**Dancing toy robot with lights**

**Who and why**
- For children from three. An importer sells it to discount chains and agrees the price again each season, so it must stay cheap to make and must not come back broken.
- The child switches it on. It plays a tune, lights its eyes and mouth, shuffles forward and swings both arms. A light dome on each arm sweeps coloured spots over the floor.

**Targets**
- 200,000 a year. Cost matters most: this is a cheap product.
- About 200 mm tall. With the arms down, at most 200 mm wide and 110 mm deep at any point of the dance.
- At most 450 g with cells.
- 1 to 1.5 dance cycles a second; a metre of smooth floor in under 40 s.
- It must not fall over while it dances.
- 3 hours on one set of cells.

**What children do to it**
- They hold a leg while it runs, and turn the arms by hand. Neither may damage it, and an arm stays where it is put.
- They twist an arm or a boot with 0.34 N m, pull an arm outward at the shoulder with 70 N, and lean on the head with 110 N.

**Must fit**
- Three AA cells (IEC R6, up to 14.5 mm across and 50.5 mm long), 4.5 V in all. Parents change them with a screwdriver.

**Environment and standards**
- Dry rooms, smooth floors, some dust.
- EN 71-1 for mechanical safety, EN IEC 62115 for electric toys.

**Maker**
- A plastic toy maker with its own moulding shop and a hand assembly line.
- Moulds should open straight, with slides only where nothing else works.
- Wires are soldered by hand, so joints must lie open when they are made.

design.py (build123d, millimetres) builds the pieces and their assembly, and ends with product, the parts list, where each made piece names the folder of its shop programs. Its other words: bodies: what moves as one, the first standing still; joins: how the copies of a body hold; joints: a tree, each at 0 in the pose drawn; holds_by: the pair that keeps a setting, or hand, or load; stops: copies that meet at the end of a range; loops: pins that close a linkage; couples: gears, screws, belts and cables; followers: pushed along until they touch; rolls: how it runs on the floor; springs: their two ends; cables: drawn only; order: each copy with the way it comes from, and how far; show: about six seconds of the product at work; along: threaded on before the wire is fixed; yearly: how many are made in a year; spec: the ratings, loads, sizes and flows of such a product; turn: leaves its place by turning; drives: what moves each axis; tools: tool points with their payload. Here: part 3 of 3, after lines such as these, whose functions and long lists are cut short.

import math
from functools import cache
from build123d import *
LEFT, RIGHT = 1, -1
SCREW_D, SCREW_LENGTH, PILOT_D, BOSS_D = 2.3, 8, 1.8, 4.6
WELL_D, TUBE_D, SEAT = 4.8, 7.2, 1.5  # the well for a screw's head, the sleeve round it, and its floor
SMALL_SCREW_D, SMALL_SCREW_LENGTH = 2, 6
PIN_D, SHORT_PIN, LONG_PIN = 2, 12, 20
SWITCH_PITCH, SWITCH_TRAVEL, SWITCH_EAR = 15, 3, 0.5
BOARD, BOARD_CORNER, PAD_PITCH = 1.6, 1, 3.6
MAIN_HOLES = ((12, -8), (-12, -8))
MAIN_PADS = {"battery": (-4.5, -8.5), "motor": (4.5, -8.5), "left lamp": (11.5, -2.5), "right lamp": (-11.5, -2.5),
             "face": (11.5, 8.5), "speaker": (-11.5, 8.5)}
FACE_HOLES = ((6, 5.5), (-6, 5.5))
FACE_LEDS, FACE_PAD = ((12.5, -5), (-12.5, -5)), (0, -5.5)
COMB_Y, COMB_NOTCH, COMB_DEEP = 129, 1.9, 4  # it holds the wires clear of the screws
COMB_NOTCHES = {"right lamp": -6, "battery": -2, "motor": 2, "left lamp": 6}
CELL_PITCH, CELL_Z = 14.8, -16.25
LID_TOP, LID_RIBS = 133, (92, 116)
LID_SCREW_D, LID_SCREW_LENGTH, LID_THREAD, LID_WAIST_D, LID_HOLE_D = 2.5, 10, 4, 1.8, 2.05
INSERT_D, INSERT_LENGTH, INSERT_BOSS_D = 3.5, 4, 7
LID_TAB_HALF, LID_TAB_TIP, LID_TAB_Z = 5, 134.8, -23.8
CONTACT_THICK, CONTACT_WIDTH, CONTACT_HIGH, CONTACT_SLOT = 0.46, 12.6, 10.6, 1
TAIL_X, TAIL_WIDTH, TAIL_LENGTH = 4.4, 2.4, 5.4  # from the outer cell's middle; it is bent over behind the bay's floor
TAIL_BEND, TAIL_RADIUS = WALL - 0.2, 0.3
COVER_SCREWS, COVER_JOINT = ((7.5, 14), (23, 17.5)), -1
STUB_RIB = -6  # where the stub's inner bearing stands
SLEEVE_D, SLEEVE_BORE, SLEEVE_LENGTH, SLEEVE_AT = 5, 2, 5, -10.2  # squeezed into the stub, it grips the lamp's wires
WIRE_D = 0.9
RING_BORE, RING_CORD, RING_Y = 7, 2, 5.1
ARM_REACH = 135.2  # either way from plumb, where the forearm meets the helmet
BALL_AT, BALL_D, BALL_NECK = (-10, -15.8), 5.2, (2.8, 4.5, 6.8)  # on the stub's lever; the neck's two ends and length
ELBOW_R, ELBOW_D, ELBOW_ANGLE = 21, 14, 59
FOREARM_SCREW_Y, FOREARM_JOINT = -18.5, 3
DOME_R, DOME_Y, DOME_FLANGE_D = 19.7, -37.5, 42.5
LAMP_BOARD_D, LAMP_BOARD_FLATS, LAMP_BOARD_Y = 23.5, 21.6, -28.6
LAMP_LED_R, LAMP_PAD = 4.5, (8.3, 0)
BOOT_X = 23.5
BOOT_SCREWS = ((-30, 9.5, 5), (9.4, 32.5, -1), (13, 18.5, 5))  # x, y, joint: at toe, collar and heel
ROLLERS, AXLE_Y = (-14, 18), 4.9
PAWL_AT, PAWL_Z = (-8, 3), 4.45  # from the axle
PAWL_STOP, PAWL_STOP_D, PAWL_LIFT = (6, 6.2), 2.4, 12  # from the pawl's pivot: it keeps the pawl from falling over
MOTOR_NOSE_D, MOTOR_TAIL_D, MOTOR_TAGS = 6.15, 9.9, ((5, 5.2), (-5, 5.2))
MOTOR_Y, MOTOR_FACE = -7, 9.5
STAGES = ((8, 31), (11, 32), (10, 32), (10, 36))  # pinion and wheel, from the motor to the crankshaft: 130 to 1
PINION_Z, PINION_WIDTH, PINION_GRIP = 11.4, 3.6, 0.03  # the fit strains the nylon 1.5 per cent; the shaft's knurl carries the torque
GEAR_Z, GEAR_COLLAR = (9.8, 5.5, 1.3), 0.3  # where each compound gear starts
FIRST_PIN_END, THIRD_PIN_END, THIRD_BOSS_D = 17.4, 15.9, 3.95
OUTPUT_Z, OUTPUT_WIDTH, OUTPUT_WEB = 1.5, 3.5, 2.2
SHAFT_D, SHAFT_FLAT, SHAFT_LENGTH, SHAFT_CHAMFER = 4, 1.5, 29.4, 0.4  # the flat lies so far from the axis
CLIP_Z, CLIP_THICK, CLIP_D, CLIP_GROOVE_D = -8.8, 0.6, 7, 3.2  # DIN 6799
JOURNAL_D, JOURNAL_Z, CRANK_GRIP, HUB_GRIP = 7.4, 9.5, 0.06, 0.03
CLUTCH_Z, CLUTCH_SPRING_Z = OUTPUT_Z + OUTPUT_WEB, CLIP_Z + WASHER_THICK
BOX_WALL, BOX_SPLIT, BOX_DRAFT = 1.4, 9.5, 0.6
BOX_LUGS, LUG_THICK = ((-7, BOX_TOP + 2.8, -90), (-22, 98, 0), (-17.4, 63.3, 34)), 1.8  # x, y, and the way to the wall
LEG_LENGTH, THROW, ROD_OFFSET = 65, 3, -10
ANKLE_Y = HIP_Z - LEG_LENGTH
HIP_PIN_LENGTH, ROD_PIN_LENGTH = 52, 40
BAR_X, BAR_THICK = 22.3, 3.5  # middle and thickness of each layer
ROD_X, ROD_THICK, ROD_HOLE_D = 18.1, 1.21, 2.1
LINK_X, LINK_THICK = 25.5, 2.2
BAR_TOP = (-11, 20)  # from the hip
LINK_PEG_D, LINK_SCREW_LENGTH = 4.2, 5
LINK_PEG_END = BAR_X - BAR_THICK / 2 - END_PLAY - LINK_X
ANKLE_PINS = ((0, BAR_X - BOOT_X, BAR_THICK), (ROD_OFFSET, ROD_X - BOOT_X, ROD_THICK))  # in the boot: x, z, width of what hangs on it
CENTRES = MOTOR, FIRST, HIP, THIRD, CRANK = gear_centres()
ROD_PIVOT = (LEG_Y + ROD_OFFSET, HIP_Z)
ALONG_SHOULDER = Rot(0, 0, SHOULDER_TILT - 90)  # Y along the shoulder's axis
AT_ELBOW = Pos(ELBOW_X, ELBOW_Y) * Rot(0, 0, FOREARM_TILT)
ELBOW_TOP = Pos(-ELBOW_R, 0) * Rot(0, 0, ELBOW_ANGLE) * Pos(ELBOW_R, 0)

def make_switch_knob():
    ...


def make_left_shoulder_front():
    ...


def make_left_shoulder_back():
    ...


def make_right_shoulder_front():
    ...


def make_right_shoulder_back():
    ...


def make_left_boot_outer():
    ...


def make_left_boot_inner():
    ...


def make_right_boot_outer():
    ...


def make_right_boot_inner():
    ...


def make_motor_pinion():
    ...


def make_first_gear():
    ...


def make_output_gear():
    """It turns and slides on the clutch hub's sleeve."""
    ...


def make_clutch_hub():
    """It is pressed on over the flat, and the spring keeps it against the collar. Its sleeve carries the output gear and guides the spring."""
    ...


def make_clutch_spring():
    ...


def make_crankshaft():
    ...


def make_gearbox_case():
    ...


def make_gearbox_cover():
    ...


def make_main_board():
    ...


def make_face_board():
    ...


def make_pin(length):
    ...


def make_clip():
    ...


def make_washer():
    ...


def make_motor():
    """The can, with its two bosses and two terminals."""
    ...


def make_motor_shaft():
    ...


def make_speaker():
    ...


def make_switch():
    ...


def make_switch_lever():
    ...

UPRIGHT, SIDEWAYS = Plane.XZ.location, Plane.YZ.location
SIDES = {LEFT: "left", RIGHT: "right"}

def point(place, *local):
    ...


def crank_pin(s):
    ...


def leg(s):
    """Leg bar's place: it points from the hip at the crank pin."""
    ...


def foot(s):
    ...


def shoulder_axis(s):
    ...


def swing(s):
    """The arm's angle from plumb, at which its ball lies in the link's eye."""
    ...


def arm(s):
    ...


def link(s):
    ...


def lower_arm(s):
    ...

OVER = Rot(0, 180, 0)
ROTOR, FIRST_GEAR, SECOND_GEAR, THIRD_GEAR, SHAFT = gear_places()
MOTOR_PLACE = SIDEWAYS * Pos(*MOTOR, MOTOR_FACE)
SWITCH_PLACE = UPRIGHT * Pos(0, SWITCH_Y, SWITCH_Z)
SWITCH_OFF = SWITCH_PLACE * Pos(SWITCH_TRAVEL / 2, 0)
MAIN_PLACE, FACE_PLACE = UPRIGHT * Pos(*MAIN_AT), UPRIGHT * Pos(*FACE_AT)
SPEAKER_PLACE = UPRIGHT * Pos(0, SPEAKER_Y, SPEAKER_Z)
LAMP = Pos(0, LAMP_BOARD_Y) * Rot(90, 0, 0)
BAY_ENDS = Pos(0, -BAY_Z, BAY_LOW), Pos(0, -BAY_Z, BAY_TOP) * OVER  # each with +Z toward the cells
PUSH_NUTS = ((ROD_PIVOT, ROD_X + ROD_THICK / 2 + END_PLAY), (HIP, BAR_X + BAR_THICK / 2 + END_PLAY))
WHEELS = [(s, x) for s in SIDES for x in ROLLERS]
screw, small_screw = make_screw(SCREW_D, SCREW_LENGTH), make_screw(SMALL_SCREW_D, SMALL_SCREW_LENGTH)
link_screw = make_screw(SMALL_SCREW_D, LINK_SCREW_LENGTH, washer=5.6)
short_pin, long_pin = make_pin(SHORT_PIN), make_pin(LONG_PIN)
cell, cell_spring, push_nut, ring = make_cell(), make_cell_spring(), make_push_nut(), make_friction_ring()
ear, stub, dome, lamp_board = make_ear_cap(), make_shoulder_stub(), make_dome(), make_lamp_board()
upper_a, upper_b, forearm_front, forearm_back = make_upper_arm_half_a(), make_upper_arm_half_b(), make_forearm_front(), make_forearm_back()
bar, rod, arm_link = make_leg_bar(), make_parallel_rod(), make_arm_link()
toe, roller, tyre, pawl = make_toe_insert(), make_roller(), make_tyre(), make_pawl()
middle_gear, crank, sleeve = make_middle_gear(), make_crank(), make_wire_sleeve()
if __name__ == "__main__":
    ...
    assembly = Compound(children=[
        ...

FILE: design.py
        MAIN_PLACE * make_main_board(),  # Main board-1
        FACE_PLACE * make_face_board(),  # Face board-1
        *[MAIN_PLACE * Pos(x, y, BOARD) * small_screw for x, y in MAIN_HOLES],  # Main board screw
        *[FACE_PLACE * Pos(x, y) * OVER * small_screw for x, y in FACE_HOLES],  # Face board screw
        SPEAKER_PLACE * make_speaker(),  # Speaker-1
        SWITCH_PLACE * make_switch(),  # Switch-1
        SWITCH_OFF * make_switch_lever(),  # Switch lever-1
        SWITCH_OFF * Pos(0, 0, -1) * OVER * make_switch_knob(),  # Switch knob-1
        *[SWITCH_PLACE * Pos(s * SWITCH_PITCH / 2, 0, SWITCH_EAR) * small_screw for s in SIDES],  # Switch screw
        SIDEWAYS * make_gearbox_case(),  # Gearbox case-1
        SIDEWAYS * make_gearbox_cover(),  # Gearbox cover-1
        *[SIDEWAYS * Pos(x, y, BOX_SPLIT + LUG_THICK) * screw for x, y, _ in BOX_LUGS],  # Gearbox screw
        MOTOR_PLACE * make_motor(),  # Motor-1
        MOTOR_PLACE * make_motor_shaft(),  # Motor shaft-1
        ROTOR * Pos(0, 0, PINION_Z) * make_motor_pinion(),  # Motor pinion-1
        FIRST_GEAR * Pos(0, 0, GEAR_Z[0]) * make_first_gear(),  # First gear-1
        *[place * Pos(0, 0, z) * middle_gear for place, z in zip((SECOND_GEAR, THIRD_GEAR), GEAR_Z[1:])],  # Middle gear
        SIDEWAYS * Pos(*FIRST, FIRST_PIN_END - SHORT_PIN) * short_pin,  # First gear pin-1
        SIDEWAYS * Pos(*THIRD, THIRD_PIN_END - LONG_PIN) * long_pin,  # Third gear pin-1
        SIDEWAYS * Pos(*HIP, -HIP_PIN_LENGTH / 2) * make_pin(HIP_PIN_LENGTH),  # Hip pin-1
        SIDEWAYS * Pos(*ROD_PIVOT, -ROD_PIN_LENGTH / 2) * make_pin(ROD_PIN_LENGTH),  # Rod pin-1
        *[SIDEWAYS * Pos(*at, s * z) * Rot(0, 90 - 90 * s, 0) * push_nut for s in SIDES for at, z in PUSH_NUTS],  # Push nut
        SHAFT * make_crankshaft(),  # Crankshaft-1
        SHAFT * Pos(0, 0, OUTPUT_Z) * make_output_gear(),  # Output gear-1
        SHAFT * Pos(0, 0, CLUTCH_Z) * OVER * make_clutch_hub(),  # Clutch hub-1
        SHAFT * Pos(0, 0, CLUTCH_SPRING_Z) * make_clutch_spring(),  # Clutch spring-1
        SHAFT * Pos(0, 0, CLIP_Z) * make_washer(),  # Clutch washer-1
        SHAFT * Pos(0, 0, CLIP_Z - CLIP_THICK) * Rot(0, 0, 90) * make_clip(),  # Clutch clip-1
        *[SHAFT * Rot(0, 90 - 90 * s, 0) * Pos(0, 0, JOURNAL_Z) * crank for s in SIDES],  # Crank
        *[leg(s) * bar for s in SIDES],  # Leg bar
        *[Pos(s * (ROD_X - BAR_X), ROD_OFFSET) * leg(s) * rod for s in SIDES],  # Parallel rod
        *[link(s) * arm_link for s in SIDES],  # Arm link
        *[link(s) * Pos(0, 0, LINK_PEG_END) * OVER * link_screw for s in SIDES],  # Link screw
        foot(LEFT) * make_left_boot_outer(),  # Left boot outer-1
        foot(LEFT) * make_left_boot_inner(),  # Left boot inner-1
        foot(RIGHT) * make_right_boot_outer(),  # Right boot outer-1
        foot(RIGHT) * make_right_boot_inner(),  # Right boot inner-1
        *[foot(s) * toe for s in SIDES],  # Toe insert
        *[foot(s) * Pos(x, y, s * (joint - SEAT)) * Rot(0, 90 + 90 * s, 0) * screw for s in SIDES for x, y, joint in BOOT_SCREWS],  # Boot screw
        *[foot(s) * Pos(x, ANKLE_Y, s * z - SHORT_PIN / 2) * short_pin for s in SIDES for x, z, _ in ANKLE_PINS],  # Ankle pin
        *[foot(s) * Pos(x, AXLE_Y, -LONG_PIN / 2) * long_pin for s, x in WHEELS],  # Axle
        *[foot(s) * Pos(x, AXLE_Y) * roller for s, x in WHEELS],  # Roller
        *[foot(s) * Pos(x, AXLE_Y) * tyre for s, x in WHEELS],  # Tyre
        *[foot(s) * Pos(x + PAWL_AT[0], AXLE_Y + PAWL_AT[1], s * PAWL_Z) * pawl for s, x in WHEELS],  # Pawl
        arm(LEFT) * make_left_shoulder_front(),  # Left shoulder front-1
        arm(LEFT) * make_left_shoulder_back(),  # Left shoulder back-1
        arm(RIGHT) * make_right_shoulder_front(),  # Right shoulder front-1
        arm(RIGHT) * make_right_shoulder_back(),  # Right shoulder back-1
        *[arm(s) * Pos(x, y, s * (COVER_JOINT - SEAT)) * Rot(0, 90 + 90 * s, 0) * screw for s in SIDES for x, y in COVER_SCREWS],  # Shoulder screw
        *[arm(s) * stub for s in SIDES],  # Shoulder stub
        *[arm(s) * ALONG_SHOULDER * Pos(0, SLEEVE_AT) * Rot(-90, 0, 0) * sleeve for s in SIDES],  # Wire sleeve
        *[arm(s) * ALONG_SHOULDER * Pos(0, RING_Y) * Rot(-90, 0, 0) * ring for s in SIDES],  # Friction ring
        *[arm(s) * AT_ELBOW * upper_a for s in SIDES],  # Upper arm half A
        *[arm(s) * AT_ELBOW * upper_b for s in SIDES],  # Upper arm half B
        *[lower_arm(s) * forearm_front for s in SIDES],  # Forearm front
        *[lower_arm(s) * forearm_back for s in SIDES],  # Forearm back
        *[lower_arm(s) * Pos(0, FOREARM_SCREW_Y, FOREARM_JOINT - SEAT) * OVER * screw for s in SIDES],  # Forearm screw
        *[lower_arm(s) * LAMP * lamp_board for s in SIDES],  # Lamp board
        *[lower_arm(s) * Pos(0, DOME_Y) * Rot(90, 0, 0) * dome for s in SIDES],  # Dome
    ])


# All but the red lead from the cells to the switch end on the main board's top face, which lies open until the face goes on. Each pair has colours of its own, the same for both lamps, and a loop of slack.

UP, DOWN, AHEAD, BEHIND, ACROSS = (0, 0, 1), (0, 0, -1), (0, -1, 0), (0, 1, 0), (1, 0, 0)
SLACK_RISE = 11  # the leads from the neck rise so far past their pads


def via(body, place, at, way):
    """A point of a wire and its direction there, both given in a piece's own place."""
    return [body, point(place, *at), point(place, *way) - place.position]


def fixed(*points):
    return [["torso", at, way] for at, way in points]


def main_pad(name, pole):
    """Where a wire ends on the main board: pole 0 is plus, 1 is minus."""
    x, y = MAIN_PADS[name]
    return via("torso", MAIN_PLACE, (x + (pole - 0.5) * PAD_PITCH, y, BOARD), (0, 0, -1))


def beside(lane):
    """A wire's place in its pair: lane 0 is in front."""
    return (lane - 0.5) * (WIRE_D + 0.1)


def through_neck(name, lane):
    """Up through the pair's notch in the comb, and on through the neck."""
    x, y = COMB_NOTCHES[name], COMB_DEEP - 1.2 + beside(lane)
    return fixed(((x, y, COMB_Y), UP), ((x, y, COMB_Y + 2), UP), ((x, y - 5, 151), UP))


def slack_to(name, pole, lane):
    """From the neck up in front of the main board, and back down to the pad."""
    pad, y = main_pad(name, pole), beside(lane) - 6.4
    x, top = (COMB_NOTCHES[name] + pad[1].X) / 2, pad[1].Z + SLACK_RISE - 1.2 * lane
    loop = fixed(((COMB_NOTCHES[name], y, top - 4), UP), ((x, y / 2, top), (pad[1].X - x, 3, 0)), ((pad[1].X, 0.4, pad[1].Z + 4), DOWN))
    return through_neck(name, lane) + loop + [pad]


def lamp_wire(s, pole):
    body, name, aside = f"{SIDES[s]} arm", f"{SIDES[s]} lamp", beside(pole)
    stub, elbow, z = arm(s) * ALONG_SHOULDER, arm(s) * AT_ELBOW, s * aside
    middle = elbow * Pos(-ELBOW_R, 0) * Rot(0, 0, ELBOW_ANGLE / 2) * Pos(ELBOW_R, 0)
    in_arm = [via(body, lower_arm(s), (LAMP_PAD[0], LAMP_BOARD_Y, (pole - 0.5) * PAD_PITCH), (0, 1, 0)),
              via(body, lower_arm(s), (7, FOREARM_SCREW_Y, aside), (-0.25, 1, 0)),
              via(body, elbow, (0, -4, z), (0, 1, 0)), via(body, middle, (0, 0, z), (0, 1, 0)), via(body, elbow * ELBOW_TOP, (0, 3.5, z), (0, 1, 0))]
    in_stub = [via(f"{SIDES[s]} stub", stub, (0, y, z), (0, -1, 0)) for y in (7, SLEEVE_AT - 0.3)]
    return in_arm + in_stub + fixed(((s * 13, 1.4 - aside, 123), (-s, 0.15, 0.3))) + slack_to(name, pole, 1 - pole)


def motor_wire(pole):
    x, y = MOTOR_TAGS[1 - pole]
    tag = point(MOTOR_PLACE, x, y + 0.15, -27.6)
    over_box = fixed((tag, UP), (tag + (0, 0, 3.6), UP), ((-14.6, tag.Y - pole, 122.8), ACROSS), ((-2.5, 2 * beside(pole) - 0.6, 124), (1, 0.6, 0.4)))
    return over_box + slack_to("motor", pole, pole)


def face_wire(pole):
    """It is some 75 long, so that the face can lie beside the head."""
    (x, y), depth, pad = FACE_PAD, beside(pole) - 8.8, main_pad("face", pole)
    loop = fixed(((-6, depth, 161 - pole), (-1, 0, -0.3)), ((-14.5, depth, 172), UP), ((0, depth, 189 + 1.2 * pole), ACROSS),
                 ((pad[1].X, -3, 183), (0, 0.5, -1)))
    return [via("torso", FACE_PLACE, (x + (pole - 0.5) * PAD_PITCH, y, 0), (0, 0, -1)), *loop, pad]


def speaker_wire(pole):
    """Over the main board's top edge."""
    pad = main_pad("speaker", pole)
    return [via("torso", SPEAKER_PLACE, (3 * pole - 10, 2 + 4 * pole, 2.6), UP),
            *fixed(((pad[1].X, 4.4, 186.5), AHEAD), ((pad[1].X, 0.4, 182.5), DOWN)), pad]


MINUS_TAIL, PLUS_TAIL = (point(end, -CELL_PITCH - TAIL_X, -TAIL_BEND - TAIL_RADIUS - CONTACT_THICK, 2.8) for end in BAY_ENDS)
SWITCH_MIDDLE, SWITCH_END = (point(SWITCH_PLACE, x, 0, 8) for x in (0, -3))
PAIRS = {motor_wire: ("yellow", "blue"), face_wire: ("white", "purple"), speaker_wire: ("grey", "brown")}
WIRES = [
    ("red", [*fixed((PLUS_TAIL, (-1, -0.3, -0.3)), ((3, 5.6, 124.5), (-1, -0.2, 0))), *through_neck("battery", 1),
             *fixed((SWITCH_MIDDLE, (0.2, 1, 0.3)))]),
    ("red", [*fixed((SWITCH_END, AHEAD), ((-4.5, 3, 154), (-0.2, -1, 0)), ((-6.3, -0.6, 157.8), UP)), main_pad("battery", 0)]),
    ("black", [*fixed((MINUS_TAIL, (0, -0.2, 1)), ((-19.5, 5.5, 88), UP), ((-19.5, 5.5, 118), UP), ((-7, 4.4, 123.4), (1, -0.3, 0.2))),
               *slack_to("battery", 1, 0)]),
    *((colour, wire(pole)) for wire, colours in PAIRS.items() for pole, colour in enumerate(colours)),
    *((colour, lamp_wire(s, pole)) for s in SIDES for pole, colour in enumerate(("orange", "green"))),
]


# ======== Bodies, joints and the order of assembly, for each side


def copies(name, *numbers):
    return [f"{name}-{k}" for k in numbers]


def put(names, way=None, travel=30):
    names = [names] if isinstance(names, str) else names
    return {"put": names, "from": way, "travel": travel} if way else {"put": names}


def hinge(name, on, moves, place, *at, **more):
    return {"name": name, "type": "hinge", "on": on, "moves": moves, "at": point(place, *at), "axis": ACROSS, **more}

def limbs(s):
    """The leg and the arm of one side: what they add to the product's lists."""
    side, k = SIDES[s], (3 - s) // 2
    title, two, out, inward = side.title(), (2 * k - 1, 2 * k), (s, 0, 0), (-s, 0, 0)
    outer, inner, cover_front, cover_back = f"{title} boot outer-1", f"{title} boot inner-1", f"{title} shoulder front-1", f"{title} shoulder back-1"
    bar, rod, arm_link, link_screw, toe, stub, upper_a, upper_b, fore_front, fore_back, fore_screw, lamp, dome = (f"{name}-{k}" for name in (
        "Leg bar", "Parallel rod", "Arm link", "Link screw", "Toe insert", "Shoulder stub", "Upper arm half A", "Upper arm half B", "Forearm front",
        "Forearm back", "Forearm screw", "Lamp board", "Dome"))
    sleeve, ring, boot_screws = f"Wire sleeve-{k}", f"Friction ring-{k}", copies("Boot screw", 3 * k - 2, 3 * k - 1, 3 * k)
    nuts, ball = copies("Push nut", *two), point(arm(s), *BALL_AT)
    reach = [round(way * ARM_REACH - swing(s), 1) for way in (-1, 1)]
    behind = point(arm(s), 0, 0, -s) - arm(s).position
    along_stub = point(arm(s) * ALONG_SHOULDER, 0, -1) - arm(s).position
    wheels = [(f"{side} {end} roller", f"{side} {end} pawl", n, x) for end, n, x in zip(("front", "rear"), two, ROLLERS)]
    return {
        "bodies": {
            f"{side} leg": [bar], f"{side} rod": [rod], f"{side} link": [arm_link, link_screw],
            f"{side} boot": [outer, inner, toe, *boot_screws, *copies("Ankle pin", *two), *copies("Axle", *two)],
            f"{side} stub": [stub, sleeve, ring],
            f"{side} arm": [cover_front, cover_back, upper_a, upper_b, fore_front, fore_back, fore_screw, lamp, dome,
                            *copies("Shoulder screw", *two)],
            **{roller: [f"Roller-{n}", f"Tyre-{n}"] for roller, _, n, _ in wheels}, **{pawl: [f"Pawl-{n}"] for _, pawl, n, _ in wheels}},
        "joins": [[toe, outer, "glue"], [sleeve, stub, "press"], [ring, stub, "press"], *([f"Tyre-{n}", f"Roller-{n}", "press"] for n in two),
                  *([nut, pin, "clamp"] for nut, pin in zip(nuts, ("Rod pin-1", "Hip pin-1")))],
        "joints": [
            hinge(f"{side} hip", "torso", f"{side} leg", leg(s), 0, 0),
            hinge(f"{side} ankle", f"{side} leg", f"{side} boot", leg(s), 0, -LEG_LENGTH),
            hinge(f"{side} rod", "torso", f"{side} rod", SIDEWAYS, *ROD_PIVOT, s * ROD_X),
            hinge(f"{side} link", f"{side} leg", f"{side} link", leg(s), *BAR_TOP),
            hinge(f"{side} shoulder", "torso", f"{side} stub", arm(s) * ALONG_SHOULDER, 0, STUB_RIB / 2, axis=shoulder_axis(s)),
            hinge(f"{side} arm slip", f"{side} stub", f"{side} arm", arm(s) * ALONG_SHOULDER, 0, RING_Y, axis=shoulder_axis(s), range=reach,
                  holds_by=[ring, cover_front]),
            *(hinge(roller, f"{side} boot", roller, foot(s), x, AXLE_Y) for roller, _, _, x in wheels),
            *(hinge(pawl, f"{side} boot", pawl, foot(s), x + PAWL_AT[0], AXLE_Y + PAWL_AT[1], s * PAWL_Z, range=[-2, PAWL_LIFT])
              for _, pawl, _, x in wheels)],
        "stops": [*({"joint": pawl, "at": PAWL_LIFT, "between": [f"Pawl-{n}", outer]} for _, pawl, n, _ in wheels),
                  *({"joint": f"{side} arm slip", "at": at, "between": meet}
                    for at, meet in zip(reach, ([fore_front, "Visor-1"], [fore_back, "Helmet back-1"])))],
        "loops": [
            {"type": "slot", "between": [f"{side} leg", "crank"], "at": point(SIDEWAYS, *tuple(crank_pin(s))[:2], s * BAR_X), "axis": ACROSS,
             "along": point(leg(s), 0, 1) - leg(s).position},
            {"between": [f"{side} rod", f"{side} boot"], "at": point(foot(s), ROD_OFFSET, ANKLE_Y, s * (ROD_X - BOOT_X)), "axis": ACROSS},
            {"type": "slot", "between": [f"{side} link", f"{side} stub"], "at": ball, "axis": UP, "along": ACROSS}],
        "followers": [{"joint": pawl, "between": [f"Pawl-{n}", f"Roller-{n}"], "toward": -1} for _, pawl, n, _ in wheels],
        "wheels": [[roller, f"Tyre-{n}"] for roller, _, n, _ in wheels],
        "groups": [
            *({"group": roller, "steps": [put(f"Roller-{n}"), put(f"Tyre-{n}", out, 12)]} for roller, _, n, _ in wheels),
            {"group": f"{side} bar", "steps": [put(bar), put(arm_link, out, 8), put(link_screw, inward, 8)]},
            {"group": f"{side} leg", "steps": [
                put(outer), put(copies("Ankle pin", *two) + copies("Axle", *two), inward), put(copies("Pawl", *two), inward),
                *(put(f"@{roller}", inward) for roller, *_ in wheels),
                put(f"@{side} bar", inward), put(rod, inward), put(toe, inward), put(inner, inward), put(boot_screws, inward, 35)]},
            {"group": f"{side} stub", "steps": [put(stub), put(sleeve, along_stub, 8), put(ring, -along_stub, 6)]},
            {"group": f"{side} arm", "steps": [
                put(cover_front), put(f"@{side} stub", behind), put(upper_a if s == LEFT else upper_b, behind), put(fore_front, -behind),
                put(upper_b if s == LEFT else upper_a, behind),
                put([lamp, dome], behind, 45), put([cover_back, fore_back], behind), put([fore_screw, *copies("Shoulder screw", *two)], behind)]}],
        "hang leg": [put(f"@{side} leg", out, 25), put(nuts, out, 10)],
        # the ball goes into the link's eye, and the stub is then swung down about it into its half bearing
        "hang arm": [{"put": [f"@{side} arm"], "turn": {"at": ball, "axis": shoulder_axis(s), "angle": 40},
                      "path": [(s * (LINK_X + (LINK_THICK + BALL_D) / 2 + 0.1) - ball.X, 0, 0), (0, -90, 0)]}],
    }


LIMBS = [limbs(s) for s in SIDES]


def of_both(key):
    return [item for side in LIMBS for item in side[key]]


def made(material, finish, *names, **more):
    return {name: {"folder": name.lower().replace(" ", "_"), "material": material, "finish": finish, **more} for name in names}


def bought(kind, *names, **more):
    return {name: {"bought": kind, **more} for name in names}


GEAR_TRAIN = (("rotor", "Motor pinion-1"), ("first gear", "First gear-1"), ("second gear", "Middle gear-1"), ("third gear", "Middle gear-2"),
              ("crank", "Output gear-1"))
MOTOR_KIND = "brushed DC motor, size 130, 3-6 V 1.5 W, 9000 rpm at 0.6 mNm, knurled shaft"
CHEST_TRIM = ["Left flank panel-1", "Right flank panel-1", "Chest lens-1", "Pelvis lens-1"]
BESIDE_SHAFT = point(SHAFT, -1, 0) - SHAFT.position
SPRUNG_CONTACTS = ((1, "Single contact-1", UP), (2, "Upper double contact-1", DOWN), (3, "Double contact-1", UP))

product = {
    "name": "Dancing toy robot with lights",
    "yearly": 200000,
    "pieces": {
        **made("ABS", "white plastic", "Chest shell", "Back shell", "Battery lid", "Helmet front", "Helmet back",
               "Left boot outer", "Left boot inner", "Right boot outer", "Right boot inner", "Forearm front", "Forearm back",
               "Left shoulder front", "Left shoulder back", "Right shoulder front", "Right shoulder back"),
        **made("ABS", "black plastic", "Visor", "Ear cap", "Left flank panel", "Right flank panel", "Upper arm half A", "Upper arm half B",
               "Toe insert", "Switch knob", "Gearbox case", "Gearbox cover"),
        **made("PS", "#2328c8 clear plastic", "Chest lens", "Pelvis lens", "Face lens"),
        **made("PS", "clear", "Dome"),
        **made("acetal (POM)", "white plastic", "First gear", "Middle gear", "Output gear", "Clutch hub", "Crank", "Arm link", "Shoulder stub",
               "Roller", "Pawl"),
        **made("PA6", "white plastic", "Motor pinion"),
        **made("steel S355MC", "zinc steel", "Leg bar"),
        **made("galvanised steel DX51D", "zinc steel", "Parallel rod"),
        **made("rubber NR", "black rubber", "Tyre"),
        **made("free-cutting steel 11SMnPb30", "nickel", "Crankshaft"),
        **made("steel DC01", "nickel", "Single contact", "Plus contact", "Double contact", "Upper double contact", set=True),
        **made("spring steel", "nickel", "Cell spring"),
        **made("spring steel", "blackened steel", "Clutch spring"),
        **made("FR4", "green", "Main board", "Face board", "Lamp board"),
        **bought(f"TAPPING {SCREW_D}x{SCREW_LENGTH}", "Torso screw", "Helmet screw", "Gearbox screw", "Boot screw", "Shoulder screw",
                 "Forearm screw"),
        **bought(f"captive pan-head screw M{LID_SCREW_D} x {LID_SCREW_LENGTH}", "Lid screw", finish="zinc steel", material="steel", grams=0.4,
                 threads=[{"male": True, "d": LID_SCREW_D, "pitch": 0.45, "from": [0, 0, LID_THREAD - LID_SCREW_LENGTH],
                           "to": [0, 0, -LID_SCREW_LENGTH]}]),
        **bought(f"INSERT M{LID_SCREW_D}x{INSERT_LENGTH}", "Lid insert"),
        **bought(f"TAPPING {SMALL_SCREW_D}x{SMALL_SCREW_LENGTH}", "Main board screw", "Face board screw", "Switch screw"),
        **bought("washer-head tapping screw 2 x 5", "Link screw", finish="zinc steel", material="steel", grams=0.25,
                 threads=[{"male": True, "d": SMALL_SCREW_D, "pitch": -0.9, "from": [0, 0, 0], "to": [0, 0, -LINK_SCREW_LENGTH]}]),
        **bought(f"ISO2338 {PIN_D}x{SHORT_PIN}", "First gear pin", "Ankle pin"),
        **bought(f"ISO2338 {PIN_D}x{LONG_PIN}", "Third gear pin", "Axle"),
        **bought(f"steel axle {PIN_D} x {HIP_PIN_LENGTH}", "Hip pin", finish="steel", material="steel", grams=1.3),
        **bought(f"steel axle {PIN_D} x {ROD_PIN_LENGTH}", "Rod pin", finish="steel", material="steel", grams=1),
        **bought(f"DIN6799 {CLIP_GROOVE_D}", "Clutch clip"),
        **bought(f"ISO7089 M{SHAFT_D}", "Clutch washer"),
        **bought(f"push-on retaining clip for a {PIN_D} mm shaft", "Push nut", finish="blackened steel", material="spring steel", grams=0.05),
        **bought(f"ORING {RING_BORE}x{RING_CORD}", "Friction ring"),
        **bought(f"silicone tube {SLEEVE_BORE} x {SLEEVE_D}, {SLEEVE_LENGTH} long", "Wire sleeve", finish="white rubber", material="silicone",
                 grams=0.1),
        **bought("CELL AA", "Cell", grams=23),
        **bought(MOTOR_KIND, "Motor", finish="zinc steel", material="steel", grams=16.5),
        **bought(MOTOR_KIND, "Motor shaft", finish="steel", material="steel", grams=0.8),
        **bought("speaker 27 mm 8 ohm 0.25 W", "Speaker", finish="black plastic", material="steel", grams=5),
        **bought("slide switch SS12F15 50 V 0.5 A", "Switch", finish="zinc steel", material="steel", grams=0.9),
        **bought("slide switch SS12F15 50 V 0.5 A", "Switch lever", finish="black plastic", material="PA6", grams=0.1),
    },
    "bodies": {
        "torso": ["Chest shell-1"],
        "switch": ["Switch lever-1", "Switch knob-1"],
        "rotor": ["Motor shaft-1", "Motor pinion-1"],
        **{body: [gear] for body, gear in GEAR_TRAIN[1:4]},
        "crank": ["Crankshaft-1", "Output gear-1", "Clutch hub-1", "Clutch spring-1", "Clutch washer-1", "Clutch clip-1", *copies("Crank", 1, 2)],
        **LIMBS[0]["bodies"], **LIMBS[1]["bodies"],
    },
    "joins": [
        *([panel, "Chest shell-1", "glue"] for panel in CHEST_TRIM),
        ["Visor-1", "Helmet front-1", "glue"], ["Face lens-1", "Visor-1", "glue"], ["Speaker-1", "Helmet back-1", "glue"],
        ["Switch knob-1", "Switch lever-1", "press"], ["Motor pinion-1", "Motor shaft-1", "press"],
        *([hub, "Crankshaft-1", "press"] for hub in ("Clutch hub-1", *copies("Crank", 1, 2))), ["Lid insert-1", "Back shell-1", "press"],
        *([plate, "Back shell-1", "stake"] for plate in ("Single contact-1", "Plus contact-1", "Double contact-1", "Upper double contact-1")),
        *([plate, f"Cell spring-{k}", "stake"] for k, plate, _ in SPRUNG_CONTACTS),
        *of_both("joins"),
    ],
    "joints": [
        {"name": "switch", "type": "slide", "on": "torso", "moves": "switch", "at": SWITCH_OFF.position, "axis": (-1, 0, 0),
         "range": [0, SWITCH_TRAVEL], "holds_by": ["Switch-1", "Switch lever-1"]},
        *(hinge(body, "torso", body, SIDEWAYS, *centre, z)
          for (body, _), centre, z in zip(GEAR_TRAIN[::-1], CENTRES[::-1], (0, *(z + 2 for z in GEAR_Z[::-1]), MOTOR_FACE))),
        *of_both("joints"),
    ],
    "stops": [{"joint": "switch", "at": at, "between": ["Switch lever-1", "Switch-1"]} for at in (0, SWITCH_TRAVEL)] + of_both("stops"),
    "loops": of_both("loops"),
    "couples": [{"follows": fast, "drive": slow, "ratio": -wheel / pinion, "between": [small, large]}
                for (fast, small), (slow, large), (pinion, wheel) in zip(GEAR_TRAIN, GEAR_TRAIN[1:], STAGES)][::-1],
    "followers": of_both("followers"),
    "springs": [{"copy": "Clutch spring-1", "from": ["crank", point(SHAFT, 0, 0, CLUTCH_SPRING_Z)], "to": ["crank", point(SHAFT, 0, 0, OUTPUT_Z)]}],
    # 0.6 mN m at the motor, through 130 to 1 at 65 per cent; the clutch limits the peak
    "drives": [{"joint": "crank", "by": ["Motor-1", "Motor shaft-1"], "rated": 0.05, "peak": 0.1, "speed": 415}],
    "tools": [{"on": f"Dome-{k}", "at": point(lower_arm(s), 0, DOME_Y - DOME_R), "payload_kg": 0} for k, s in enumerate(SIDES, 1)],
    "rolls": {"along": AHEAD, "wheels": of_both("wheels")},
    # One rail: 4.5 V from three AA cells, 0.5 A on average when running,
    # through the slide switch (the only stop), a resettable fuse of 0.75 A and a polarity guard.
    # Motor, 0.25 A: Q1 on the main board, by a pair through the neck. Speaker, 0.25 A in pulses: Q2, by a pair in the helmet.
    # Lamp boards, 0.05 A each: Q3, by a pair through neck, stub and arm; a flasher chip on each runs through the colours.
    # Face board, 0.02 A: the rail, by a pair in the helmet.
    "cables": [{"d": WIRE_D, "finish": f"{colour} plastic", "through": through} for colour, through in WIRES],
    "order": [
        {"group": "motor", "steps": [put(["Motor-1", "Motor shaft-1"]), put("Motor pinion-1", ACROSS, 10)]},
        {"group": "clutch", "steps": [
            put("Crankshaft-1"), *(put(name, (-1, 0, 0)) for name in ("Clutch hub-1", "Output gear-1", "Clutch spring-1", "Clutch washer-1")),
            put("Clutch clip-1", BESIDE_SHAFT, 6)]},
        *of_both("groups"),
        {"group": "drive", "steps": [
            put("Gearbox case-1"), put("Crank-2", (-1, 0, 0), 10),
            put(["Hip pin-1", "Rod pin-1", "First gear pin-1", "Third gear pin-1"], ACROSS, 55), put("@motor", ACROSS, 35),
            *(put(name, ACROSS) for name in ("@clutch", "Middle gear-2", "Middle gear-1", "First gear-1", "Gearbox cover-1")),
            put(copies("Gearbox screw", 1, 2, 3), ACROSS, 20), put("Crank-1", ACROSS, 10), *of_both("hang leg")]},
        {"group": "chest", "steps": [put("Chest shell-1"), put(CHEST_TRIM, AHEAD, 35)]},
        *({"group": f"contact {k}", "steps": [put(f"Cell spring-{k}"), put(plate, -Vector(way), 10)]} for k, plate, way in SPRUNG_CONTACTS),
        {"group": "back", "steps": [
            put("Back shell-1"), put("Lid insert-1", BEHIND, 15), *(put(f"@contact {k}", BEHIND) for k, _, _ in SPRUNG_CONTACTS),
            put("Plus contact-1", BEHIND)]},
        {"group": "visor", "steps": [put("Visor-1"), put("Face lens-1", BEHIND, 15)]},
        {"group": "face", "steps": [put("Helmet front-1"), put("@visor", AHEAD, 15), put("Face board-1", BEHIND),
                                    put(copies("Face board screw", 1, 2), BEHIND), put(copies("Ear cap", 1, 2), BEHIND)]},
        {"group": "switch", "steps": [put(["Switch-1", "Switch lever-1"]), put("Switch knob-1", BEHIND, 10)]},
        {"group": "nape", "steps": [put("Helmet back-1"), put("Speaker-1", AHEAD), put("@switch", AHEAD, 40),
                                    put(copies("Switch screw", 1, 2), AHEAD), put("Main board-1", AHEAD),
                                    put(copies("Main board screw", 1, 2), AHEAD)]},
        put("@back"), put("@drive", AHEAD, 90), *of_both("hang arm"), put("@chest", AHEAD, 45), put(copies("Torso screw", 1, 2, 3, 4, 5), BEHIND, 50),
        put("@nape", BEHIND, 45), put("@face", AHEAD, 45), put(copies("Helmet screw", 1, 2, 3, 4), BEHIND, 45),
        *(put(cell, BEHIND) for cell in copies("Cell", 1, 2, 3)),
        {**put("Battery lid-1", (0, 0.5, -1), 25), "turn": {"at": (0, -LID_TAB_Z + 2.5, LID_TOP), "axis": ACROSS, "angle": 20}},
        put("Lid screw-1", BEHIND, 15),
    ],
    "show": [{"move": {"switch": SWITCH_TRAVEL}, "seconds": 0.4}, {"light": True, "seconds": 0.4},
             {"move": {"crank": 2160, "roll": 215}, "seconds": 5.2, "steady": True}],
    "spec": {"grams": 410, "volts": 4.5, "watts": 2.2, "run_hours": 3, "size": [None, None, 200],
             # what a child does to a toy, as in the toy standards: it twists and pulls a limb, and leans on the head
             "loads": [{"joint": "left shoulder", "newton_metres": 0.34}, {"joint": "left ankle", "newton_metres": 0.34},
                       {"on": "Left shoulder front-1", "newtons": 70, "way": shoulder_axis(LEFT)},
                       {"on": "Helmet front-1", "newtons": 110, "way": DOWN}]},
}
